A maker of automatic lubrication pumps needs a small mains gear motor. A cam on its shaft slowly lifts a sprung piston and lets it drop, so the shaft must turn at a steady speed set by the mains, one way only, whenever its two leads are live. The pump has a switch and a fuse but no electronics, and may be mounted in any attitude. This is a cheap product, replaced whole, at 300,000 a year.

The manufacturer makes small drives from sheet metal, mouldings and windings. Its hand-loaded final assembly line inserts parts from above only and has no curing ovens.

The pump fixes these interfaces, measured from the centre of the screw circle:
- M3 screws on a 57 mm circle at 0°, 180°, -13.5° and 193.5°; they also earth the body
- Shaft 14 mm off centre, at 90°, clockwise seen from its end, with a 12 mm locating diameter round it
- Shaft end 5 mm, with a flat 10 mm long and 4.5 mm across; tip 14.9 mm above the mounting face
- AWG18 leads, stripped 9 mm

| Need | Target or limit |
|---|---|
| Supply | 220 V ±10%, 50 or 60 Hz |
| Input | 4 W at most |
| Speed | 3.5 to 5.5 rpm |
| Torque, starting included | 0.25 N m |
| Shaft loads | 40 N across, 9 mm above the mounting face; 15 N inward |
| Run-back under load, power off | 10° at most |
| Blocked shaft | Stalls without damage |
| Room below the mounting face, leads apart | 28 mm deep, 72 mm along the 0° line, 55 mm across it |
| Mass | 200 g at most |
| Winding temperature rise | 55 K at most, in 40 °C air |
| Bare live metal to body | 2.5 mm (IEC 60335-1) |
| Enclosure | IP40 |
| Leads | 180 mm or longer; withstand a 30 N pull |

# The design

**What the cam asks of the motor**

The speed must follow the mains, so the motor is synchronous. Twelve poles give 500 rpm at 50 Hz and 600 rpm at 60 Hz, and about 120:1 then puts the shaft between 4 and 5 rpm.

I size the drive for 0.3 N m, a fifth above the brief, because a stiff pump should not be what finds the limit. Through 122:1 that is 300 / 122 = 2.5 N mm at the rotor. Friction in five meshes and plain bearings raises it to an estimated 3.3 to 4.9 N mm.

The piston's spring also pushes back through the cam when the power goes off. The motor must therefore resist being driven backward as well as start the right way.

**One coil, and a rotor that may start backward**

A two-coil motor with a capacitor chooses its own direction. A second stator of this size adds about 12 mm, which makes the body some 37 mm deep against 28. It also adds about 70 g of copper, magnet, steel and plastic, which passes 200 g. Squeezing two stators into the present height costs about 4 mm of the 8.9 mm winding height in extra plates and flanges, and the capacitor still has to be bought.

I use one coil and a ferrite ring 20 mm across and 9 mm high. Ten pole teeth surround it at a 0.4 mm gap, six rising from the can's floor and four hanging from a pole plate. Two opposite floor teeth stand half a pole further on, so the resting rotor sits off the dead point. The two plate teeth next to them are left out: 15° at the gap is only 2.7 mm, and the teeth average 3.3 mm wide.

The coil has 12,000 turns of 0.056 mm wire. At 0.067 mm over the enamel they fill 42 of the 61 mm² available, or 69%. The mean turn is 101 mm, so the wire is 1,210 m long and has about 8.6 kilohms. At 13.5 mA it loses 1.6 W.

**A pawl that gives direction and holds the load**

Such a rotor can start either way. An acetal fork on the first gear's pin straddles a cam on the rotor hub. Running forward, the cam's ramped lug pushes each prong aside. Running backward, it pushes the far prong out, which draws the nose 1.1 mm into the path of the lug's steep face, and the rotor rebounds. A moulded spring finger rubs on the pin, so the pawl stays where it was left in any attitude.

The same pawl stops a load that drives the motor back. It acts within two rotor turns, and 720° / 122 is 5.9° at the shaft. The middle of a magnet pole lies 6° from the steep face, so that a rotor parked on the pawl can start again.

**Five meshes round an offset shaft**

The screws limit the can. With 5.5 mm heads on a 57 mm circle, its outside radius must stay under 25.7 mm. Four equal stages of 3.3:1 need a 37-tooth last wheel at module 0.6. Centred 14 mm out, it would reach 25.5 mm and cut into the wall. Five meshes (13:40, 16:37, 11:29, 11:31, 13:30) give 122.0:1, and the last wheel reaches 23.4 mm inside a 24.05 mm wall.

Modules rise from 0.4 to 0.6 with the load. Pinions are shifted by 0.35 module, which practically removes the undercut on 11 teeth.

At 0.3 N m the last mesh carries 300 / 9 = 33 N on a 3.5 mm face. That is 16 MPa over width times module, or about 80 MPa at the root with a form factor near 0.2. This is too much for a moulded gear, so the fourth and output gears are sintered steel. So is the third, for its life and for a blocked shaft. The first two are acetal and glass-filled nylon. They turn on bought 2 mm hardened pins with 0.1 mm play.

**Carrying the cam's side load**

The shaft runs in a brass bush in the cover and a sintered bronze bush in the pole plate, about 10.8 mm apart between centres. The 40 N acts 9.6 mm above the middle of the upper bush. With the tooth force at 0.25 N m added in the worst direction, the upper bush takes about 95 N and the lower about 45 N. That is 5 MPa and 7 MPa, at 5 rpm.

The neck below the output gear is 5.6 mm, which leaves 0.4 mm to the fourth wheel's tips, 3.2 mm from the shaft's axis. The 5 mm end sees 40 × 5.8 = 232 N mm at its step, or 19 MPa.

**A can that is also the magnetic circuit**

The can is drawn from 1 mm steel, 49.5 mm across and 24.6 mm high. Its upper wall is ironed, which leaves a 0.2 mm ledge for the pole plate. Flux runs through the wall, the floor and both sets of teeth. The teeth are lanced outward from a 9.6 mm root radius, which keeps the floor whole round the rotor pin.

A full flange would be 64 mm across and miss the 55 mm room, so it is trimmed to two ears. Four lugs staked from the wall hold the cover down, with no screws and no threads in thin sheet.

**Keeping 220 V away from earthed steel**

The bobbin is flame-retardant glass-filled PBT. Its terminal block stands up through a notch in the pole plate and lifts the terminals 3.2 mm above the steel. The leads leave through a moulded spigot that lines the floor opening. A nylon guide trapped between the flanges kinks each lead over four staggered ribs.

**Processes at 300,000 a year**

- **Can, cover, pole plate, terminals and washer** are stamped. The sheet needs bend radii and reliefs, and the can is pierced after drawing.
- **Bobbin, guide, pawl and first two gears** are injection moulded, with draft (not yet drawn on the guide and pawl) and mostly even walls; the terminal block is thicker, and must be cored if it sinks. Gear gates sit in notches below the thrust faces.
- **The rotor hub** is moulded into the magnet, so no adhesive has to cure.
- **The three steel gears and the lower bush** are pressed and sintered, with straight walls.
- **The output bush** is cold headed, and **the shaft** is turned from bar with both journals cut in one chucking.
- **The pins** are bought hardened and ground.

**Building it from above**

1. Press the rotor pin into the can.
2. Press the terminals into the bobbin, then wind, solder and tape the coil.
3. Thread and solder the leads, press on the guide, and seat the bobbin.
4. Add the washer and rotor.
5. Press in the pole plate, already carrying its pins and lower bush. Two bobbin pegs turn it into line before it grips.
6. Add the pawl, then the first, fourth, third and second gears, then the shaft with its gear. Grease them.
7. Lower the cover with its bush, and stake the lugs.

**Check against the brief**

| Target | Verdict |
|---|---|
| Interfaces | Met: four 4 mm holes, 12 mm collar (only 0.5 mm proud of the mounting face; the buyer must say if that locates the pump), 5 mm shaft end with its flat, 14 mm off centre, its tip 39.5 − 24.6 = 14.9 mm up. Five meshes turn it clockwise, and the screws earth the zinc-plated ears |
| Supply | To be tested at 198 and 242 V, at both frequencies |
| Input 4 W | To be tested; estimated 3 W at 242 V |
| Speed | Met: 4.1 rpm at 50 Hz, 4.9 at 60 Hz |
| Torque and starting | To be tested; estimated pull-out, warm at 198 V and 60 Hz, is 5.1 N mm against the 3.3 to 4.9 needed. The start from rest, in any attitude, has still to be worked out |
| Shaft loads | Shaft met: its fillet about doubles the 19 MPa to 38, against a fatigue limit of some 150 for this steel. Bushes not shown: the pressures above must be set against what each alloy allows, tilt included; the 15 N rests on the lower bush's flange at about 1.2 MPa. Wear to be tested |
| Run-back 10° | Met: under 6° |
| Blocked shaft | Not met yet; about twice the rated tooth stress. That is about 73 MPa on the third gear, repeated as the stalled rotor rebounds, which is too much for a moulded gear, so this one is sintered steel too, at a higher price and perhaps more noise; whether its upper and lower hubs, with 0.85 mm walls, can be pressed is still to be tried. By the same sum the second gear's nylon sees about 53 MPa and the first gear's acetal 42, more than either plastic bears for long when warm, so both need steel pinions, which the model below doesn't have, and then a test in a long, warm stall at 242 V |
| Room | Met: 24.6 deep, 64 along, 49.5 across |
| Mass | Met: about 140 g, of which sheet steel is just over 60 and copper 27 |
| Temperature rise | To be tested; 3 W over 0.0077 m² at 10 W/m²K gives 39 K at the can's surface, and the winding runs hotter, by an amount not yet worked out that may be 16 K at most |
| Live metal 2.5 mm | To be tested; 3.1 nominal from the posts to the cover and from their windings to the can, so solder beads must stay under 0.6 mm. With the terminal block 0.5 mm higher and further out, a 0.1 mm bead would use up the margin. The terminals stand 3.2 mm above the pole plate, with their stems buried in the block. The lead joints, about 2.3 mm from the can, rely on the back of the guide as a screen; the path round it must be shown to reach 2.5 mm, or the back be made larger |
| IP40 | To be tested; the reliefs beside the cover's tabs are 0.8 mm wide, the thickness of the sheet, because at 1.0 mm they would be no less than the wire they must keep out |
| Leads | Length met: 201 and 209 mm. Pull to be tested; estimated 40 N |

Besides the plastic pinions, two weak spots stay open. The pull-out margin is thin at high friction and low mains; if measured friction confirms that, the magnet or coil must be stronger. At some loads the rotor may swing about its mean speed while staying in step; those loads must be found, and the magnet's mass changed to suit. The third gear is not one of them: it works at about 36 MPa at 0.3 N m, near the warm fatigue limit of glass-filled PBT, so it is steel for its life as well as for the blocked shaft. The unit cost has yet to be worked out.

design.py (build123d, millimetres) builds the pieces and their assembly, and ends with product, the parts list, where each made piece names the folder of its shop programs. Its other words: bodies: what moves as one, the first standing still; joins: how the copies of a body hold; joints: a tree, each at 0 in the pose drawn; after: joints that move first; holds_by: the pair that keeps a setting, or hand, or load; flexible: thin and springy; couples: gears, screws, belts and cables; followers: pushed along until they touch; order: each copy with the way it comes from, and how far; show: about six seconds of the product at work; stands: false if it is held, hung or bolted down; mounted: what a wall, door or bench holds; set: formed after fitting; along: threaded on before the wire is fixed; pushed: stays until it is moved on; part_of: the larger machine; in_place: wound, tied or threaded where it sits; yearly: how many are made in a year; spec: the ratings, loads, sizes and flows of such a product; harnesses: wires and cables with their ends, holds and runs, cut to length; fills: oil, gas, sand, potting or vacuum in a vessel, not drawn.

FILE: design.py
"""AC synchronous gear motor: 220 V, 12 poles, 500 rpm through 122:1 to 4.1 rpm at 50 Hz, 4.9 rpm at 60 Hz."""

from math import acos, asin, atan2, cos, degrees, pi, prod, radians, sin, tan

from build123d import *


def polar(r, angle):
    return Vector(r * cos(radians(angle)), r * sin(radians(angle)))


def heading(start, end):
    return degrees(atan2(end.Y - start.Y, end.X - start.X))


# Can. Heights count from its underside.
SHEET, BEND_R, BEND_K = 1.0, 0.8, 0.38
BEND_LENGTH = pi / 2 * (BEND_R + BEND_K * SHEET)
CAN_R, CAN_H = 24.75, 24.6
BORE_R = CAN_R - SHEET
LEDGE_R, MOUTH_R = BORE_R + 0.2, BORE_R + 0.3  # the upper wall is ironed, which leaves a ledge for the pole plate
FLOOR_FILLET, RIM_FILLET = 2.0, 0.5
EAR_CIRCLE_R, EAR_ANGLE, EAR_HOLE_D, EAR_R = 28.5, 13.5, 4.0, 3.5  # for the pump's M3 screws, which also earth the can
EAR_HOLES = [polar(EAR_CIRCLE_R, a) for a in (0, -EAR_ANGLE, 180, 180 + EAR_ANGLE)]
NOTCH_W, TAB_PLAY = 10.0, 0.4  # the cover's tabs bear on the floors of these notches
LUG_ANGLES, LUG_W, LUG_T = (49, 131, 211, 329), 2.4, 1.0
LUG_BACK = [(CAN_R, 22.9), (22.9, 23.9)]  # radius and height at its root and at its tip

# Stator and rotor
POLES, AIR_GAP, HERTZ = 12, 0.4, 50
ROTOR_RPM = 120 * HERTZ / POLES
MAGNET_R, MAGNET_BORE_R, MAGNET_H, MAGNET_Z, MAGNET_KEY_R = 10.0, 4.5, 9.0, 2.0, 0.7  # a lighter ring would hunt at high mains
MAGNET_LIP = 0.5
TOOTH_R = MAGNET_R + AIR_GAP
TOOTH_ROOT_R = TOOTH_R - BEND_R
TOOTH_H, TOOTH_W, TOOTH_TIP_W = 9.0, 4.2, 2.4
# Two opposite teeth of the ten stand half a pole further on and park the rotor off the dead point
PLATE_TEETH = [pole * 360 / POLES for pole in (0, 2, 6, 8)]
FLOOR_TEETH = [pole * 360 / POLES for pole in (1, 3.5, 5, 7, 9.5, 11)]
WASHER_D, WASHER_T = 4.5, 0.3
CAM_R, CAM_LUG_R, CAM_ANGLE, CAM_RAMP = 3.2, 4.6, 90, 100  # a ramped lug rocks the one-way pawl
POLE_ANGLE = CAM_ANGLE + 6  # middle of a magnet pole, so that a rotor which the load has run back onto the pawl stands where it starts best

# Pole plate
PLATE_Z = 12.0
DECK_Z = PLATE_Z + SHEET
PLATE_R, PLATE_HOLE_D = LEDGE_R + 0.04, 10.5  # free in the can's mouth, tight just above the ledge
LEG_X, LEG_W, LEG_TIP_W = 22.3, 8.0, 3.0

# Bobbin and coil
WALL, DRAFT = 0.8, 0.6
TURNS, WIRE_D, VOLTS, AMPS = 12000, 0.056, 220, 0.0135  # grade 1 enamel, 0.067 overall at most, fills 69% of the coil
BOBBIN_H, BOBBIN_BORE_R, LOWER_FLANGE_R, UPPER_FLANGE_R = PLATE_Z - SHEET - 0.1, 11.7, 21.7, 23.3
START_GROOVE_W, START_GROOVE_H = 0.8, 0.4
COIL_BORE_R, COIL_R, COIL_H = 12.6, 19.5, BOBBIN_H - 2 * WALL - START_GROOVE_H
COIL_END_D, COIL_END_R, WRAP_T = 0.3, 19.2, 0.2
PEG_D, PEG_H, PEGS = 2.4, 3.0, [polar(19, a) for a in (30, 210)]  # they turn the pole plate into line before it grips

# Terminals and lead guide
LEAD_ANGLE, LEAD_R, LEAD_PITCH, LEAD_D, LEAD_HOLE_D = -93, 21.0, 4.4, 2.4, 2.5
LEAD_TURN = Rot(0, 0, LEAD_ANGLE)
LEAD_PLACE = LEAD_TURN * Pos(LEAD_R, 0)
LEADS = [(LEAD_PLACE * Pos(0, side * LEAD_PITCH / 2)).position for side in (-1, 1)]
SPIGOT_W = LEAD_HOLE_D + 2 * WALL
LEAD_OPENING = (LEAD_PITCH, SPIGOT_W + 0.1)
BLOCK_L, BLOCK_W, BLOCK_H, BLOCK_GAP = 12.8, 4.0, 4.3, 1.9  # the gap lies between a terminal and the pole plate
TAG_R, TAG_PITCH, TAG_Z = LEAD_R - 1.3, 9.4, SHEET + BOBBIN_H + BLOCK_H  # keeps the posts and their windings 3.1 from the cover and the can; the lead joints are nearer the can, behind the guide's back
TAG_T, TAG_W, TAG_REACH, TAG_EYE_D = 0.5, 2.4, 2.2, 1.4  # the eye passes the tinned strands of an AWG18 lead
POST_H, STEM_W, STEM_L, BARB = 3.7, 1.1, 2.0, 0.15
TAGS = [LEAD_TURN * Pos(TAG_R, side * TAG_PITCH / 2, TAG_Z) * Rot(0, 0, 90 + 90 * side) for side in (-1, 1)]
GUIDE_L, GUIDE_H, GUIDE_DEPTH = 9.0, COIL_H - 0.2, 2.1
RIBS, RIB_PITCH, RIB_W, RIB_BITE = 4, 2.0, 0.8, 0.5

# Cover
COVER_Z, COVER_T, COVER_R, TAB_R = 23.0, 0.8, 23.65, 24.5
LIP_R, LIP_BEND_R = MOUTH_R - 0.15, 1.3
LIP_H = 3.0
LIP_ROOT_R = LIP_R - COVER_T - LIP_BEND_R
LIPS = [(41, 42), (139, 42), (211, 20), (329, 20)]  # middle and span in degrees
TAB_RELIEF_W, TAB_RELIEF_Y = 0.8, 23.0  # narrower than the 1 mm wire of IP40
COLLAR_D, COLLAR_BORE_D, COLLAR_H = 12.0, 11.0, 1.3

# Output shaft and its bearings
SHAFT_AT, SHAFT_TOP = Vector(0, 14), 39.5
END_D, STEP_Z, STEP_FILLET = 5.0, 27.8, 0.3
FLAT_DEPTH, FLAT_L = 0.5, 10.0  # it drives the pump's cam
JOURNAL_D, RUNNING_PLAY = 7.0, 0.05
KNURL_D, NECK_D, TAIL_D, TAIL_Z = 6.0, 5.6, 4.0, PLATE_Z + 0.2
BUSH_H = 1.7
BUSH_FLANGE_D, BUSH_FLANGE_H, PRESS_GRIP = 12.4, 0.5, 0.04
SEAT_D, SEAT_GRIP, SEAT_FLANGE_D, SEAT_H = 7.0, 0.06, 9.0, 1.1
TAIL_PLAY = 0.1  # the lower bush closes by about half of this when it is pressed in

# Gear train
MESHES = [(0.4, 13, 40), (0.4, 16, 37), (0.5, 11, 29), (0.6, 11, 31), (0.6, 13, 30)]  # module, pinion, wheel
PRESSURE_ANGLE, SHIFT, BACKLASH = radians(20), 0.35, 0.2  # shift and backlash in modules
RATIO = prod(wheel / pinion for _, pinion, wheel in MESHES)
CENTRES = [m * (pinion + wheel) / 2 for m, pinion, wheel in MESHES]
PINION_Z = [(1.1, 3.7), (3.3, 9.5), (4.8, 8.0), (1.5, 5.2), (4.8, 9.5)]  # above the pole plate
WHEEL_Z = [(1.7, 3.3), (8.0, 9.4), (5.2, 7.6), (1.6, 4.8), (5.7, 9.2)]
END_FLOAT, GEAR_PLAY, PIN_PLAY = 0.3, 0.1, 0.1
HUB_R, STOUT_HUB_R, HUB_TOP = 1.9, 2.6, COVER_Z - DECK_Z - END_FLOAT
GATE_W, GATE_SINK = 1.4, 0.4  # a notch in each moulded hub keeps the gate's pip under the thrust face
PIN_D, PIN_L, ROTOR_PIN_D, ROTOR_PIN_L, PIN_GRIP = 2.0, 12, 1.5, 24, 0.03

# Pins: each stands at its centre distance from the one before
PIN_1 = polar(CENTRES[0], -31.5)
PIN_2 = PIN_1 + polar(CENTRES[1], 208)
PIN_4 = SHAFT_AT + polar(CENTRES[4], 211)
SPAN = (PIN_4 - PIN_2).length
KNEE = degrees(acos((CENTRES[2] ** 2 + SPAN**2 - CENTRES[3] ** 2) / (2 * CENTRES[2] * SPAN)))
PIN_3 = PIN_2 + polar(CENTRES[2], heading(PIN_2, PIN_4) + KNEE)
PINS = [PIN_1, PIN_2, PIN_3, PIN_4]
AXES = [Vector(), *PINS, SHAFT_AT]

# One-way pawl
PAWL_T, PAWL_L, PAWL_EYE_R, PAWL_BOSS_H = 1.0, 9.8, 3.0, 1.2
PRONG_W, FORK_GAP, FORK_DEPTH, FORK_R = 1.2, CAM_R + CAM_LUG_R + 0.3, 5.8, 3.0
SPRING_W, SPRING_LOOP, SPRING_SET = 0.8, 4.4, 0.3  # 0.25 N on the pin drags twenty times what the pawl's weight can turn
# Its heading with the nose, and with the far prong, just off the cam's base circle
PAWL_IN, PAWL_OUT = (heading(PIN_1, Vector()) - degrees(asin((PRONG_W / 2 + r) / CENTRES[0])) for r in (CAM_R + 0.05, FORK_GAP - CAM_R - 0.05))
PAWL_SWING = PAWL_IN - PAWL_OUT

# Leads. They loop under the can, which hangs on the pump by its ears.
TIP_D, TIP_L = 1.0, 9.0
RED_WAY = [(-3.5, -21, -2), (-6, -21, -7.5), (-10.5, -22, -10.5), (-16, -21, -10.5), (-29, -14, -6.5), (-45.5, -3, 1.5), (-56, 9.5, 9),
           (-58.5, 26, 16), (-49.5, 44, 19.5), (-33, 56, 17.5), (-2.5, 64, 9.5), (20, 78, 3)]
BLACK_WAY = [(0.5, -21.5, -2), (-2, -23, -5.5), (-6.5, -24, -7), (-12.5, -23, -7), (-27, -16, -3), (-43, -5.5, 3.5), (-53.5, 8, 10.5),
             (-55.5, 25, 14.5), (-47.5, 43.5, 16), (-32.5, 57.5, 13.5), (-14, 65.5, 8.5), (9, 55.5, 6.5), (21, 46, 6.5), (31.5, 36.5, 4)]
# net, colour, free length, the way round the can, and the direction of the tinned end
LEAD_WAYS = [("L", "red", 201, RED_WAY, Vector(7, 6, -2).normalized()), ("N", "black", 209, BLACK_WAY, Vector(8, -4, -4).normalized())]

UP = (Align.CENTER, Align.CENTER, Align.MIN)
DOWN = (Align.CENTER, Align.CENTER, Align.MAX)


def tooth_outline():
    """A pole tooth lying flat, from one end of its root round to the other."""
    knee = TOOTH_ROOT_R + BEND_LENGTH
    side = [(TOOTH_ROOT_R, TOOTH_W / 2), (knee, TOOTH_W / 2), (knee + TOOTH_H - BEND_R, TOOTH_TIP_W / 2)]
    return [(x, -y) for x, y in side] + side[::-1]


def upright(x, side):
    """A finger bent up from a sheet on z = 0, its inner face at x; side is half its outline, (y, z), from the bend up."""
    with BuildPart() as finger:
        with BuildSketch(Plane.YZ.offset(x - BEND_R)):
            Rectangle(2 * side[0][0], SHEET, align=(Align.CENTER, Align.MIN))
        revolve(axis=Axis((x - BEND_R, 0, SHEET + BEND_R), (0, -1, 0)), revolution_arc=90)
        with BuildSketch(Plane.YZ.offset(x)):
            Polygon(*side, *[(-y, z) for y, z in side[::-1]], align=None)
        extrude(amount=SHEET)
    return finger.part


def pole_tooth():
    return upright(TOOTH_R, [(TOOTH_W / 2, SHEET + BEND_R), (TOOTH_TIP_W / 2, SHEET + TOOTH_H)])


def gear_outline(module, teeth, shift):
    """Involute teeth with round roots, the first tooth on +x."""
    pitch = module * teeth / 2
    base, tip, root = pitch * cos(PRESSURE_ANGLE), pitch + module * (1 + shift), pitch - module * (1.25 - shift)

    def half_angle(r):
        roll = acos(min(1, base / r))
        at_pitch = (pi / 2 + 2 * shift * tan(PRESSURE_ANGLE) - BACKLASH / 2) / teeth
        return degrees(at_pitch + tan(PRESSURE_ANGLE) - PRESSURE_ANGLE - tan(roll) + roll)

    foot = root + 0.25 * module
    radii = [foot + (tip - foot) * k / 4 for k in range(5)]
    step = 360 / teeth
    with BuildSketch() as outline:
        with BuildLine():
            for k in range(teeth):
                rising = Spline(*[polar(r, k * step - half_angle(r)) for r in radii])
                falling = Spline(*[polar(r, k * step + half_angle(r)) for r in radii[::-1]])
                Line(rising @ 1, falling @ 0)
                ThreePointArc(falling @ 1, polar(root, (k + 0.5) * step), polar(foot, (k + 1) * step - half_angle(foot)))
        make_face()
    return outline.sketch


def pinion_outline(mesh):
    return gear_outline(MESHES[mesh][0], MESHES[mesh][1], SHIFT)


def wheel_outline(mesh):
    return gear_outline(MESHES[mesh][0], MESHES[mesh][2], -SHIFT)


def drawn_cup(flange_r):
    """The can as drawn and ironed, with its whole flange."""
    with BuildPart() as cup:
        with BuildSketch(Plane.XZ):
            with BuildLine():
                outer = FilletPolyline((0, 0), (CAN_R, 0), (CAN_R, CAN_H - SHEET), (flange_r, CAN_H - SHEET), radius=[FLOOR_FILLET + SHEET, RIM_FILLET])
                lower = FilletPolyline((0, SHEET), (BORE_R, SHEET), (BORE_R, PLATE_Z), radius=FLOOR_FILLET)
                upper = FilletPolyline((MOUTH_R, DECK_Z + SHEET), (MOUTH_R, CAN_H), (flange_r, CAN_H), radius=RIM_FILLET + CAN_R - MOUTH_R)
                Polyline(lower @ 1, (LEDGE_R, PLATE_Z), (LEDGE_R, DECK_Z), upper @ 0)
                Line(outer @ 0, lower @ 0)
                Line(outer @ 1, upper @ 1)
            make_face()
        revolve(axis=Axis.Z)
    return cup.part


def make_can(staked=True):
    cup, tooth = drawn_cup(EAR_CIRCLE_R + 2 * EAR_R), pole_tooth()
    back, front = EAR_HOLES[:2]
    slant = (back.X - front.X) / (back.Y - front.Y)
    reach = EAR_R * (1 + slant**2) ** 0.5
    corners = [(front.X + reach - EAR_R * slant, front.Y - EAR_R), (back.X + reach + EAR_R * slant, back.Y + EAR_R)]
    with BuildPart() as chisel:
        with BuildSketch(Plane.XZ):
            Polygon(*LUG_BACK, *[(r, CAN_H) for r, _ in LUG_BACK[::-1]], align=None)
        extrude(amount=LUG_W / 2, both=True)
    with BuildPart() as lug:  # the metal from the chisel's notch, folded onto the shoulder of a cover lip
        with BuildSketch(Plane.XZ):
            Polygon(*LUG_BACK, *[(r, z - LUG_T) for r, z in LUG_BACK[::-1]], align=None)
            with Locations((LIP_ROOT_R, COVER_Z - LIP_BEND_R)):
                Circle(LIP_BEND_R + COVER_T, mode=Mode.SUBTRACT)
        extrude(amount=LUG_W / 2, both=True)
        Cylinder((MOUTH_R + CAN_R) / 2, CAN_H, align=UP, mode=Mode.INTERSECT)
    with BuildPart() as can:
        add(cup)
        with BuildSketch() as trim:
            Polygon(*corners, *[(-x, y) for x, y in corners[::-1]], align=None)
            fillet(trim.vertices(), EAR_R)
            Circle(CAN_R)
            with Locations(*EAR_HOLES):
                Circle(EAR_HOLE_D / 2, mode=Mode.SUBTRACT)
        extrude(amount=CAN_H, mode=Mode.INTERSECT)
        with Locations((0, 0, COVER_Z)):
            Box(NOTCH_W, 3 * CAN_R, CAN_H, align=UP, mode=Mode.SUBTRACT)
        with BuildSketch():  # pin hole, lead opening and tooth windows
            Circle((ROTOR_PIN_D - PIN_GRIP) / 2)
            with Locations(LEAD_PLACE):
                SlotCenterToCenter(*LEAD_OPENING, rotation=90)
            for angle in FLOOR_TEETH:
                Polygon(*tooth_outline(), align=None, rotation=angle)
        extrude(amount=2 * SHEET, mode=Mode.SUBTRACT)
        for angle in FLOOR_TEETH:
            add(tooth, rotation=(0, 0, angle))
        for angle in LUG_ANGLES if staked else ():
            add(chisel.part, rotation=(0, 0, angle), mode=Mode.SUBTRACT)
            add(lug.part, rotation=(0, 0, angle))
    return can.part


def cover_section(lip_h):
    """Half a section through the cover at a lip."""
    inner_r, foot = LIP_R - COVER_T, COVER_T - lip_h
    with BuildSketch() as section:
        with BuildLine():
            outer = FilletPolyline((0, COVER_T), (LIP_R, COVER_T), (LIP_R, foot), radius=LIP_BEND_R + COVER_T)
            inner = FilletPolyline((0, 0), (inner_r, 0), (inner_r, foot), radius=LIP_BEND_R)
            Line(outer @ 0, inner @ 0)
            Line(outer @ 1, inner @ 1)
        make_face()
    return section.sketch


def cover_outline():
    """The flat of the cover, without its lips and holes."""
    with BuildSketch() as outline:
        Circle(TAB_R)
        Rectangle(NOTCH_W - TAB_PLAY, 3 * TAB_R, mode=Mode.INTERSECT)
        Circle(COVER_R)
        for middle, span in LIPS:
            Polygon((0, 0), polar(2 * COVER_R, -span / 2), polar(2 * COVER_R, span / 2), align=None, rotation=middle, mode=Mode.SUBTRACT)
        Circle(LIP_ROOT_R)
        with GridLocations(NOTCH_W - TAB_PLAY - 0.1 + TAB_RELIEF_W, 2 * TAB_RELIEF_Y, 2, 2):
            Circle(TAB_RELIEF_W / 2, mode=Mode.SUBTRACT)
        with PolarLocations(LEG_X - 0.1, 2):
            Rectangle(3 * SHEET, LEG_TIP_W + 0.2, align=(Align.MIN, Align.CENTER), mode=Mode.SUBTRACT)
    return outline.sketch


COVER_HOLES = [(Vector(), ROTOR_PIN_D + PIN_PLAY), *[(at, PIN_D + PIN_PLAY) for at in PINS]]


def make_cover():
    outline, section = cover_outline(), cover_section(LIP_H)
    with BuildPart() as cover:
        extrude(outline, amount=COVER_T)
        for middle, span in LIPS:
            with BuildSketch(Plane.XZ.rotated((0, 0, middle - span / 2))):
                add(section)
                Rectangle(2 * LIP_ROOT_R, 2 * LIP_H, mode=Mode.SUBTRACT)
            revolve(axis=Axis.Z, revolution_arc=span)
        with Locations(SHAFT_AT):
            Cylinder(COLLAR_D / 2, COVER_T + COLLAR_H, align=UP)
            Hole(COLLAR_BORE_D / 2)
        for at, d in COVER_HOLES:
            with Locations(at):
                Hole(d / 2)
    return cover.part


PLATE_HOLES = [(Vector(), PLATE_HOLE_D), *[(at, PEG_D + 0.1) for at in PEGS]]
PLATE_SEATS = [*[(at, PIN_D - PIN_GRIP) for at in PINS], (SHAFT_AT, SEAT_D)]


def plate_outline():
    """The flat of the pole plate, cut back at its two legs and round the terminal block."""
    with BuildSketch() as outline:
        Circle(PLATE_R)
        with PolarLocations(LEG_X - BEND_R - SHEET / 2, 2):
            Rectangle(LEG_W, LEG_W + 2.4 * SHEET, align=(Align.MIN, Align.CENTER), mode=Mode.SUBTRACT)
            Rectangle(SHEET, LEG_W)
        with Locations(LEAD_TURN * Pos(TAG_R - TAG_T / 2 - BLOCK_GAP, 0)):
            RectangleRounded(BLOCK_L, TAG_PITCH + STEM_W + 2 * BLOCK_GAP, BLOCK_GAP, align=(Align.MIN, Align.CENTER), mode=Mode.SUBTRACT)
    return outline.sketch


def make_pole_plate():
    shoulder = COVER_Z - PLATE_Z
    leg = upright(LEG_X, [(LEG_W / 2, SHEET + BEND_R), (LEG_W / 2, shoulder), (LEG_TIP_W / 2, shoulder), (LEG_TIP_W / 2, shoulder + COVER_T)])
    tooth, outline = Pos(0, 0, SHEET) * Rot(180, 0, 0) * pole_tooth(), plate_outline()
    with BuildPart() as plate:
        with BuildSketch():
            add(outline)
            for angle in PLATE_TEETH:
                Polygon(*tooth_outline(), align=None, rotation=angle, mode=Mode.SUBTRACT)
            for at, d in PLATE_HOLES + PLATE_SEATS:
                with Locations(at):
                    Circle(d / 2, mode=Mode.SUBTRACT)
        extrude(amount=SHEET)
        for angle in PLATE_TEETH:
            add(tooth, rotation=(0, 0, angle))
        with PolarLocations(0, 2):
            add(leg)
    return plate.part


def make_bobbin():
    """The leads lie on +x. Nothing stands between the flanges, so the coil is wound with its terminals fitted."""
    with BuildPart() as bobbin:
        with BuildSketch(Plane.XZ):
            mouth = BOBBIN_BORE_R + BOBBIN_H / 2 * tan(radians(DRAFT))
            Polygon((mouth, 0), (LOWER_FLANGE_R, 0), (LOWER_FLANGE_R, WALL), (COIL_BORE_R, WALL), (COIL_BORE_R, WALL + COIL_H),
                    (UPPER_FLANGE_R, WALL + COIL_H), (UPPER_FLANGE_R, BOBBIN_H), (mouth, BOBBIN_H), (BOBBIN_BORE_R, BOBBIN_H / 2), align=None)
        revolve(axis=Axis.Z)
        with BuildSketch(Plane.XY.offset(BOBBIN_H)):
            with Locations(*[at.rotate(Axis.Z, -LEAD_ANGLE) for at in PEGS]):
                Circle(PEG_D / 2)
        extrude(amount=PEG_H, taper=2)
        with BuildSketch(Pos(LEAD_R, 0, WALL)):  # spigot that lines the opening in the can's floor
            SlotCenterToCenter(LEAD_PITCH, SPIGOT_W, rotation=90)
        extrude(amount=-WALL - SHEET)
        with BuildSketch(Pos(TAG_R, 0, BOBBIN_H)):  # terminal block
            RectangleRounded(BLOCK_W, BLOCK_L, 1.2)
        extrude(amount=BLOCK_H, taper=1)
        with Locations((TAG_R, 0, BOBBIN_H + BLOCK_H)), GridLocations(0, TAG_PITCH, 1, 2):
            Box(TAG_T, STEM_W, STEM_L, align=DOWN, mode=Mode.SUBTRACT)
        with Locations((LEAD_R, 0, WALL)), GridLocations(0, LEAD_PITCH, 1, 2):
            Hole(LEAD_HOLE_D / 2, WALL + SHEET)
        with BuildSketch(Pos(UPPER_FLANGE_R, 0, WALL + COIL_H)):  # a slot for each coil end and its lead
            with GridLocations(0, LEAD_PITCH, 1, 2):
                SlotOverall(2 * (UPPER_FLANGE_R - COIL_END_R + COIL_END_D), LEAD_HOLE_D)
        extrude(amount=2 * BLOCK_H, taper=-DRAFT, mode=Mode.SUBTRACT)
        with Locations((LEAD_R + LEAD_D, 0, WALL + COIL_H)):  # seat for the back of the lead guide
            Box(LEAD_D, GUIDE_L + 0.2, BOBBIN_H, align=UP, mode=Mode.SUBTRACT)
        with Locations((COIL_BORE_R, -LEAD_PITCH / 2, WALL + COIL_H)):  # groove that leads the start in past the layers
            Box(COIL_R, START_GROOVE_W, START_GROOVE_H, align=(Align.MIN, Align.CENTER, Align.MIN), mode=Mode.SUBTRACT)
    return bobbin.part


def make_coil():
    groove, top = COIL_H + 0.1, TAG_Z - SHEET - WALL
    wrap_z = top + (TAG_W + POST_H) / 2
    with BuildPart() as coil:
        Cylinder(COIL_R, COIL_H, align=UP)
        Hole(COIL_BORE_R)
        for side, r, z in ((-1, COIL_BORE_R + COIL_END_D, groove), (1, COIL_END_R - COIL_END_D, COIL_H - 1)):  # start and finish, as twisted skeins
            y = side * LEAD_PITCH / 2
            with BuildLine() as way:
                FilletPolyline((r, y, z), (COIL_END_R, y, groove), (COIL_END_R, y, top),
                               (TAG_R - TAG_T / 2 - 0.2, side * TAG_PITCH / 2, wrap_z), radius=COIL_END_D)
            with BuildSketch(way.line ^ 0):
                Circle(COIL_END_D / 2)
            sweep()
        with BuildSketch(Pos(TAG_R, 0, wrap_z)):  # wraps round the posts
            with GridLocations(0, TAG_PITCH, 1, 2):
                RectangleRounded(TAG_T + 2 * COIL_END_D, STEM_W + 2 * COIL_END_D, COIL_END_D)
                Rectangle(TAG_T, STEM_W, mode=Mode.SUBTRACT)
        extrude(amount=2 * COIL_END_D, both=True)
    return coil.part


def make_coil_wrap():
    with BuildPart() as wrap:
        Cylinder(COIL_R + WRAP_T, COIL_H, align=UP)
        Hole(COIL_R)
    return wrap.part


def make_terminal():
    """A post for the coil's end, with an eye beside it for the lead; z = 0 is the top of the terminal block."""
    with BuildPart() as terminal:
        with BuildSketch(Plane.YZ):
            with Locations((0, (POST_H - STEM_L) / 2)):
                RectangleRounded(STEM_W, POST_H + STEM_L, 0.3)
            with Locations((0, -STEM_L / 2)):  # barbs that bite into the bobbin
                Trapezoid(STEM_W + 2 * BARB, 1.0, 75, rotation=180)
            with Locations((0, TAG_W / 2)):
                RectangleRounded(TAG_REACH + TAG_W / 2, TAG_W, 0.5, align=(Align.MIN, Align.CENTER))
            with Locations((TAG_REACH, TAG_W / 2)):
                Circle(TAG_EYE_D / 2, mode=Mode.SUBTRACT)
        extrude(amount=TAG_T / 2, both=True)
    return terminal.part


def make_lead_guide():
    """Strain relief. Each lead is pressed sideways into a channel whose staggered ribs kink it; the back screens the joints from the can."""
    back = Plane.YZ.offset(LEAD_D / 2)
    with BuildPart() as guide:
        with BuildSketch(back):
            Rectangle(GUIDE_L, TAG_Z + POST_H - SHEET - WALL, align=(Align.CENTER, Align.MIN))
        extrude(amount=WALL)
        fillet(guide.faces().sort_by(Axis.X)[-1].edges(), 0.6)
        with BuildSketch(back), Locations((0, GUIDE_H / 2)):
            Rectangle(GUIDE_L, GUIDE_H)
            with GridLocations(LEAD_PITCH, 0, 2, 1):
                Rectangle(LEAD_HOLE_D, GUIDE_H, mode=Mode.SUBTRACT)
                with Locations(*[((-1) ** k * LEAD_D / 2, (k - (RIBS - 1) / 2) * RIB_PITCH) for k in range(RIBS)]):
                    SlotOverall(2 * RIB_BITE, RIB_W)
        extrude(amount=-GUIDE_DEPTH)
        with BuildSketch(Pos(LEAD_D / 2 - GUIDE_DEPTH, 0)), GridLocations(0, LEAD_PITCH, 1, 2):  # lead-ins on the ribs
            RegularPolygon(LEAD_D / 2, 4)
        extrude(amount=GUIDE_H, mode=Mode.SUBTRACT)
    return guide.part


def make_magnet(stock=0):
    with BuildPart() as magnet:
        Cylinder(MAGNET_R + stock, MAGNET_H, align=UP)
        chamfer(magnet.edges().filter_by(GeomType.CIRCLE), 0.3 + stock)
        Hole(MAGNET_BORE_R)
        with PolarLocations(MAGNET_BORE_R, 2, POLE_ANGLE):  # keyways for the hub, each under the middle of a pole
            Hole(MAGNET_KEY_R)
    return magnet.part


def make_rotor_hub():
    """z = 0 is the underside of the magnet."""
    magnet, pinion = make_magnet(), pinion_outline(0)
    deck, foot = DECK_Z - MAGNET_Z, SHEET + WASHER_T - MAGNET_Z
    low, high = PINION_Z[0]
    with BuildPart() as hub:
        with Locations((0, 0, -MAGNET_LIP)):
            Cylinder(MAGNET_BORE_R + 1, MAGNET_H + 2 * MAGNET_LIP, align=UP)
        add(magnet, mode=Mode.SUBTRACT)
        with BuildSketch(Plane.XY.offset(-MAGNET_LIP)):
            Circle(MAGNET_BORE_R - 1)
        extrude(amount=MAGNET_H, taper=1, mode=Mode.SUBTRACT)
        with BuildSketch(Plane.XY.offset(MAGNET_H)):
            Circle(HUB_R)
        extrude(amount=foot - MAGNET_H, taper=1)
        with BuildSketch(Plane.XY.offset(MAGNET_H)):  # the steep face leads when the rotor runs backward
            with BuildLine():
                steep = Line(polar(CAM_R, CAM_ANGLE), polar(CAM_LUG_R, CAM_ANGLE))
                ThreePointArc(steep @ 1, polar(CAM_LUG_R - 0.5, CAM_ANGLE + CAM_RAMP / 2), polar(CAM_R, CAM_ANGLE + CAM_RAMP))
                CenterArc((0, 0), CAM_R, CAM_ANGLE + CAM_RAMP, 360 - CAM_RAMP)
            make_face()
        extrude(amount=deck + low - MAGNET_H, taper=1)
        with BuildSketch(Plane.XY.offset(deck + low)):
            add(pinion)
        extrude(amount=high - low)
        with BuildSketch(Plane.XY.offset(deck + high)):  # sleeve that limits the end float
            Circle(HUB_R)
        extrude(amount=HUB_TOP - high, taper=DRAFT)
        for mouth, depth in ((deck + HUB_TOP, high - HUB_TOP), (foot, MAGNET_H / 3)):  # a grease pocket at each end of the bore
            with BuildSketch(Plane.XY.offset(mouth)):
                Circle(PIN_D / 2)
            extrude(amount=depth, taper=1, mode=Mode.SUBTRACT)
        with Locations((HUB_R / 2, 0, deck + HUB_TOP)):
            Box(HUB_R, GATE_W, GATE_SINK, align=DOWN, mode=Mode.SUBTRACT)
        Hole((ROTOR_PIN_D + GEAR_PLAY) / 2)
    return hub.part


def compound_gear(stage, foot=0, hub_r=HUB_R, moulded=True):
    """The wheel of one mesh and the pinion of the next on one hub; z = 0 is the top of the pole plate."""
    rims = [(wheel_outline(stage - 1), *WHEEL_Z[stage - 1]), (pinion_outline(stage), *PINION_Z[stage])]
    bottom, top = min(rim[1] for rim in rims), max(rim[2] for rim in rims)
    with BuildPart() as gear:
        for outline, low, high in rims:
            with BuildSketch(Plane.XY.offset(low)):
                add(outline)
            extrude(amount=high - low)
        for start, end in ((bottom, foot), (top, HUB_TOP)):
            with BuildSketch(Plane.XY.offset(start)):
                Circle(hub_r)
            extrude(amount=end - start, taper=DRAFT if moulded else 0)
        if moulded:
            with Locations((hub_r / 2, 0, HUB_TOP)):
                Box(hub_r, GATE_W, GATE_SINK, align=DOWN, mode=Mode.SUBTRACT)
        Hole((PIN_D + GEAR_PLAY) / 2)
    return gear.part


def make_first_gear():
    return compound_gear(1, foot=PAWL_BOSS_H, hub_r=STOUT_HUB_R)  # it stands on the pawl


def make_second_gear():
    return compound_gear(2)


def make_third_gear():
    return compound_gear(3, moulded=False)


def make_fourth_gear():
    return compound_gear(4, hub_r=STOUT_HUB_R, moulded=False)


def make_output_gear():
    outline, (low, high) = wheel_outline(4), WHEEL_Z[4]
    with BuildPart() as gear:
        extrude(outline, amount=high - low)
        Hole((KNURL_D - PRESS_GRIP) / 2)
    return gear.part


def make_pawl():
    """A fork round the rotor's cam. The lug pushes the far prong out, and so draws the nose on +x into its own path."""
    with BuildPart() as pawl:
        with BuildSketch():
            Polygon((0, -STOUT_HUB_R), (PAWL_L, -PRONG_W / 2), (PAWL_L, FORK_GAP), (0, STOUT_HUB_R), align=None)
            with Locations((PAWL_L, (PRONG_W + FORK_GAP) / 2)):
                RectangleRounded(2 * (FORK_DEPTH + PRONG_W), FORK_GAP + 2 * PRONG_W, FORK_R + PRONG_W)
                RectangleRounded(2 * FORK_DEPTH, FORK_GAP, FORK_R, mode=Mode.SUBTRACT)
                Rectangle(PAWL_L, 2 * FORK_GAP, align=(Align.MIN, Align.CENTER), mode=Mode.SUBTRACT)
            Circle(PAWL_EYE_R)
        extrude(amount=PAWL_T)
        Cylinder(STOUT_HUB_R, PAWL_BOSS_H, align=UP)
        with BuildSketch():  # the eye is open at the back
            SlotCenterPoint((-PAWL_EYE_R, 0), (0, 0), PIN_D + GEAR_PLAY)
        extrude(amount=PAWL_BOSS_H, mode=Mode.SUBTRACT)
        with BuildSketch():  # a spring finger closes it and rubs on the pin, so the pawl stays where the lug leaves it
            with BuildLine():
                FilletPolyline((0, -PIN_D), (0, -SPRING_LOOP), (-SPRING_LOOP, -SPRING_LOOP), (-SPRING_LOOP, 0), (SPRING_SET - PIN_D / 2, 0), radius=1.2)
            trace(line_width=SPRING_W)
        extrude(amount=PAWL_T, dir=(0, 0, 1))
    return pawl.part


SHAFT_STEPS = [  # diameter, and the height at which it ends, from the tail up
    (TAIL_D - TAIL_PLAY, DECK_Z + SEAT_H - TAIL_Z),
    (NECK_D, DECK_Z + WHEEL_Z[4][0] - TAIL_Z),
    (KNURL_D, DECK_Z + WHEEL_Z[4][1] - TAIL_Z),
    (JOURNAL_D - RUNNING_PLAY, STEP_Z - TAIL_Z),
    (END_D, SHAFT_TOP - TAIL_Z),
]
TIP_CHAMFER, TAIL_CHAMFER, KNURL_CHAMFER = 0.4, 0.2, 0.15


def make_output_shaft():
    with BuildPart() as shaft:
        low = 0
        for d, high in SHAFT_STEPS:
            with Locations((0, 0, low)):
                Cylinder(d / 2, high - low, align=UP)
            low = high
        rims = shaft.edges().filter_by(GeomType.CIRCLE).group_by(Axis.Z)
        chamfer([rims[-1][0], rims[-2].sort_by(SortBy.RADIUS)[-1]], TIP_CHAMFER)
        chamfer(shaft.edges().sort_by(Axis.Z)[0], TAIL_CHAMFER)
        chamfer(shaft.edges().filter_by(GeomType.CIRCLE).filter_by(lambda rim: rim.radius == KNURL_D / 2).sort_by(Axis.Z)[0], KNURL_CHAMFER)
        fillet(shaft.faces().filter_by(Plane.XY).sort_by(Axis.Z)[-2].inner_wires().edges(), STEP_FILLET)
        with Locations((0, END_D / 2, low)):
            Box(END_D, 2 * FLAT_DEPTH, FLAT_L, align=DOWN, mode=Mode.SUBTRACT)
    return shaft.part


def make_output_bush():
    """Pressed into the cover's collar from inside, up to its flange; z = 0 is the underside of the cover."""
    with BuildPart() as bush:
        Cylinder((COLLAR_BORE_D + PRESS_GRIP) / 2, COVER_T + BUSH_H, align=UP)
        Cylinder(BUSH_FLANGE_D / 2, BUSH_FLANGE_H, align=DOWN)
        Hole(JOURNAL_D / 2)
        chamfer(bush.edges().group_by(Axis.Z)[-1].sort_by(SortBy.RADIUS)[-1], TIP_CHAMFER)
        chamfer(bush.edges().filter_by(GeomType.CIRCLE).group_by(SortBy.RADIUS)[0], TAIL_CHAMFER)
    return bush.part


def make_lower_bush():
    with BuildPart() as bush:
        Cylinder(SEAT_FLANGE_D / 2, SEAT_H, align=UP)
        Cylinder((SEAT_D + SEAT_GRIP) / 2, SHEET, align=DOWN)
        chamfer(bush.edges().sort_by(Axis.Z)[0], TAIL_CHAMFER)
        Hole(TAIL_D / 2)
    return bush.part


def make_thrust_washer():
    with BuildPart() as washer:
        Cylinder(WASHER_D / 2, WASHER_T, align=UP)
        Hole(ROTOR_PIN_D / 2 + PIN_PLAY)
    return washer.part


def make_pin(d, length):
    """Hardened and ground dowel pin, m6."""
    with BuildPart() as pin:
        Cylinder(d / 2, length, align=UP)
        chamfer(pin.edges().sort_by(Axis.Z)[0], 0.1)
        fillet(pin.edges().sort_by(Axis.Z)[-1], 0.4)
    return pin.part


def make_tinned_end():
    """The stripped, twisted and tinned end of a lead."""
    with BuildPart() as end:
        Cylinder(TIP_D / 2, TIP_L, align=UP)
    return end.part


def level(z, at=Vector()):
    """A point of the product, z above the can's underside."""
    return [at.X, at.Y, z]


# Each wheel is turned so that a gap faces a tooth of the pinion that drives it.
PHASES = [0]
for (_, pinion, wheel), driver, driven in zip(MESHES, AXES, AXES[1:]):
    line = heading(driver, driven)
    PHASES.append(line + 180 + (180 - (PHASES[-1] - line) * pinion) / wheel)

if __name__ == "__main__":
    gear_pin, terminal, tinned_end = make_pin(PIN_D, PIN_L), make_terminal(), make_tinned_end()
    assembly = Compound(children=[
        Location(level(0)) * make_can(),  # Can-1
        Location(level(0)) * make_pin(ROTOR_PIN_D, ROTOR_PIN_L),  # Rotor pin-1
        Location(level(SHEET), (0, 0, LEAD_ANGLE)) * make_bobbin(),  # Bobbin-1
        Location(level(SHEET + WALL), (0, 0, LEAD_ANGLE)) * make_coil(),  # Coil-1
        Location(level(SHEET + WALL)) * make_coil_wrap(),  # Coil wrap-1
        *[place * terminal for place in TAGS],  # Terminal
        Location(level(SHEET + WALL)) * LEAD_PLACE * make_lead_guide(),  # Lead guide-1
        Location(level(SHEET)) * make_thrust_washer(),  # Thrust washer-1
        Location(level(MAGNET_Z)) * make_magnet(),  # Rotor magnet-1
        Location(level(MAGNET_Z)) * make_rotor_hub(),  # Rotor hub-1
        Location(level(PLATE_Z)) * make_pole_plate(),  # Pole plate-1
        *[Location(level(PLATE_Z, at)) * gear_pin for at in PINS],  # Gear pin
        Location(level(DECK_Z, SHAFT_AT)) * make_lower_bush(),  # Lower bush-1
        Location(level(DECK_Z, PIN_1), (0, 0, PAWL_IN)) * make_pawl(),  # Pawl-1
        Location(level(DECK_Z, PIN_1), (0, 0, PHASES[1])) * make_first_gear(),  # First gear-1
        Location(level(DECK_Z, PIN_2), (0, 0, PHASES[2])) * make_second_gear(),  # Second gear-1
        Location(level(DECK_Z, PIN_3), (0, 0, PHASES[3])) * make_third_gear(),  # Third gear-1
        Location(level(DECK_Z, PIN_4), (0, 0, PHASES[4])) * make_fourth_gear(),  # Fourth gear-1
        Location(level(DECK_Z + WHEEL_Z[4][0], SHAFT_AT), (0, 0, PHASES[5])) * make_output_gear(),  # Output gear-1
        Location(level(TAIL_Z, SHAFT_AT)) * make_output_shaft(),  # Output shaft-1
        Location(level(COVER_Z)) * make_cover(),  # Cover-1
        Location(level(COVER_Z, SHAFT_AT)) * make_output_bush(),  # Output bush-1
        *[Location(Plane(way[-1], z_dir=out)) * tinned_end for *_, way, out in LEAD_WAYS],  # Tinned end
    ])

TRAIN = ["rotor", "first gear", "second gear", "third gear", "fourth gear", "output"]
GEARS = ["Rotor hub-1", "First gear-1", "Second gear-1", "Third gear-1", "Fourth gear-1", "Output gear-1"]
GEAR_PINS = [f"Gear pin-{k + 1}" for k in range(len(PINS))]
ABOVE, BELOW = [0, 0, 1], [0, 0, -1]

product = {
    "name": "AC synchronous gear motor",
    "yearly": 300000,
    "part_of": "lubrication pump",
    "stands": False,
    "mounted": ["Can-1"],  # earthed through its ears; switch, fuse and terminal box are the pump's
    "pieces": {
        "Can": {"folder": "can", "material": "steel DC01", "finish": "zinc steel", "set": True},
        "Cover": {"folder": "cover", "material": "steel DC01", "finish": "zinc steel"},
        "Pole plate": {"folder": "pole_plate", "material": "steel DC01", "finish": "zinc steel"},
        "Bobbin": {"folder": "bobbin", "material": "PBT-GF30 V0", "finish": "white plastic"},
        "Coil": {"folder": "coil", "material": "copper winding", "finish": "copper"},
        "Coil wrap": {"folder": "coil_wrap", "material": "insulation winding", "finish": "yellow plastic"},
        "Terminal": {"folder": "terminal", "material": "brass C260", "finish": "tin"},
        "Lead guide": {"folder": "lead_guide", "material": "PA6 V0", "finish": "white plastic"},
        "Rotor magnet": {"folder": "rotor_magnet", "material": "ceramic ferrite magnet", "finish": "dark grey"},
        "Rotor hub": {"folder": "rotor_hub", "material": "PA6", "finish": "white plastic"},
        "Thrust washer": {"folder": "thrust_washer", "material": "phosphor bronze", "finish": "bronze"},
        "Pawl": {"folder": "pawl", "material": "acetal (POM)", "finish": "white plastic", "flexible": True},  # its spring finger is drawn free
        "First gear": {"folder": "first_gear", "material": "acetal (POM)", "finish": "white plastic"},
        "Second gear": {"folder": "second_gear", "material": "PA6-GF30", "finish": "#e6d9b8 plastic"},
        "Third gear": {"folder": "third_gear", "material": "sintered steel", "finish": "steel"},
        "Fourth gear": {"folder": "fourth_gear", "material": "sintered steel", "finish": "steel"},
        "Output gear": {"folder": "output_gear", "material": "sintered steel", "finish": "steel"},
        "Output shaft": {"folder": "output_shaft", "material": "free-cutting steel 11SMnPb30", "finish": "nickel"},
        "Output bush": {"folder": "output_bush", "material": "brass C260", "finish": "nickel"},
        "Lower bush": {"folder": "lower_bush", "material": "sintered bronze", "finish": "bronze"},
        "Tinned end": {"folder": "tinned_end", "material": "copper", "finish": "tin"},
        "Rotor pin": {"bought": "hardened ground dowel pin 1.5 m6 x 24", "material": "bearing steel 100Cr6", "finish": "steel", "grams": 0.3},
        "Gear pin": {"bought": "ISO8734 2x12 hardened dowel pin", "material": "bearing steel 100Cr6", "finish": "steel", "grams": 0.3},
    },
    "bodies": {
        "stator": ["Can-1"],
        "rotor": ["Rotor hub-1", "Rotor magnet-1"],
        **{body: [gear] for body, gear in zip(TRAIN[1:5], GEARS[1:5])},
        "output": ["Output shaft-1", "Output gear-1"],
        "pawl": ["Pawl-1"],
    },
    "joins": [
        ["Rotor pin-1", "Can-1", "press"],
        ["Coil-1", "Bobbin-1", "linked"],
        ["Coil wrap-1", "Coil-1", "glue"],  # the tape's own adhesive
        *[[f"Terminal-{k}", "Bobbin-1", "press"] for k in (1, 2)],  # by their barbs
        *[["Coil-1", f"Terminal-{k}", "solder"] for k in (1, 2)],
        ["Rotor hub-1", "Rotor magnet-1", "overmould"],
        ["Pole plate-1", "Can-1", "press"],  # a light fit that passes the flux; the staked cover holds it on the ledge by its legs
        *[[pin, "Pole plate-1", "press"] for pin in GEAR_PINS],
        ["Lower bush-1", "Pole plate-1", "press"],
        ["Output gear-1", "Output shaft-1", "press"],  # on a straight knurl, which is drawn plain at the size over its crests
        ["Output bush-1", "Cover-1", "press"],
        ["Can-1", "Cover-1", "stake"],
    ],
    "joints": [
        # They turn all round forward only; backward the pawl stops the rotor within two turns
        *[{"name": body, "type": "hinge", "on": "stator", "moves": body, "at": level(DECK_Z, at), "axis": ABOVE} for body, at in zip(TRAIN, AXES)],
        {"name": "pawl", "type": "hinge", "on": "stator", "moves": "pawl", "at": level(DECK_Z, PIN_1), "axis": ABOVE, "range": [-PAWL_SWING, 0],
         "holds_by": ["Pawl-1", "Gear pin-1"]},
    ],
    "fills": [{"in": "Can-1", "of": "grease", "litres": 0.0005}],  # for life, on all teeth, pins and journals
    "followers": [{"joint": "pawl", "between": ["Pawl-1", "Rotor hub-1"], "pushed": True}],
    "couples": [{"follows": TRAIN[k + 1], "drive": TRAIN[k], "ratio": -pinion / wheel, "between": [GEARS[k + 1], GEARS[k]]} for k, (_, pinion, wheel) in enumerate(MESHES)],
    "harnesses": [
        {"name": f"{colour.title()} lead", "after": "Lead guide-1",
         "ends": {"tag": {"on": f"Terminal-{k + 1}", "by": "solder", "at": level(TAG_Z, LEADS[k] * 0.99), "out": BELOW},  # it leans in to its tag
                  "tip": {"drawn": f"Tinned end-{k + 1}", "by": "open", "at": way[-1], "out": -out}},
         "holds": {"guide": {"by": "Lead guide-1", "at": level(SHEET + WALL + GUIDE_H / 2, LEADS[k]), "along": BELOW}},
         "runs": [["tag", 9.1, "guide"], {"via": ["guide", length, level(0, LEADS[k]), *Spline(*way).positions([n / 60 for n in range(59)]), "tip"], "dressed": True}],
         "wires": [[net, "tag.1", "tip.1", f"AWG18 {colour}", AMPS]]}
        for k, (net, colour, length, way, out) in enumerate(LEAD_WAYS)
    ],
    "order": [
        {"put": ["Can-1"]},
        {"put": ["Rotor pin-1"], "from": ABOVE, "travel": 30},
        {"group": "winding", "steps": [
            {"put": ["Bobbin-1"]},
            {"put": ["Terminal-1", "Terminal-2"], "from": ABOVE, "travel": 10},
            {"put": ["Coil-1"], "in_place": "wound"},  # the winder wraps both posts, which are then dipped in solder
            {"put": ["Coil wrap-1"], "in_place": "wound"},
            {"put": ["Lead guide-1"], "from": polar(1, LEAD_ANGLE), "travel": 10}]},
        {"put": ["@winding"], "from": ABOVE, "travel": 30},
        {"put": ["Tinned end-1", "Tinned end-2"], "from": [1, 0, 0], "travel": 20},  # the leads' own conductors, which come with them
        {"put": ["Thrust washer-1"], "from": ABOVE, "travel": 30},
        {"group": "rotor", "steps": [{"put": ["Rotor magnet-1"]}, {"put": ["Rotor hub-1"], "from": ABOVE, "travel": 15}]},  # moulded in place
        {"put": ["@rotor"], "from": ABOVE, "travel": 30},
        {"group": "plate", "steps": [{"put": ["Pole plate-1"]}, {"put": [*GEAR_PINS, "Lower bush-1"], "from": ABOVE, "travel": 15}]},
        {"put": ["@plate"], "from": ABOVE, "travel": 30},
        *[{"put": [copy], "from": ABOVE, "travel": 15} for copy in ("Pawl-1", "First gear-1", "Fourth gear-1", "Third gear-1", "Second gear-1")],
        {"group": "shaft", "steps": [{"put": ["Output shaft-1"]}, {"put": ["Output gear-1"], "from": BELOW, "travel": 15}]},
        {"put": ["@shaft"], "from": ABOVE, "travel": 15},
        {"group": "lid", "steps": [{"put": ["Cover-1"]}, {"put": ["Output bush-1"], "from": BELOW, "travel": 5}]},
        {"put": ["@lid"], "from": ABOVE, "travel": 25},
    ],
    "show": [
        {"move": {"rotor": -52}, "seconds": 0.5},  # a backward start meets the pawl
        {"move": {"rotor": 720}, "seconds": 1.5, "steady": True},
        {"move": {"rotor": 720 + 5 * 360 * ROTOR_RPM / 60}, "seconds": 5, "steady": True},
    ],
    "spec": {
        "volts": VOLTS, "watts": 3, "ip": 40, "grams": 140,  # 3 VA at 220 V, and 3 W at most at 242 V
        "mates": [["Can-1", f"holes {2 * EAR_CIRCLE_R:g}"], ["Output shaft-1", f"shaft {END_D:g} with flat {END_D - FLAT_DEPTH:g}"]],
        "work": [{"drive": "rotor", "by": "motor", "out": "output", "travel": 360 / RATIO, "newtons": 300, "rated": 6.5}],  # pull-out at 198 V, worked out and not measured
        "loads": [{"joint": "output", "newton_metres": 0.3},
                  {"on": "Output shaft-1", "newtons": 50, "way": [1, 0, 0], "at": level((STEP_Z + SHAFT_TOP) / 2, SHAFT_AT)},
                  {"on": "Output shaft-1", "newtons": 20, "way": BELOW, "at": level(SHAFT_TOP, SHAFT_AT)}],
    },
}
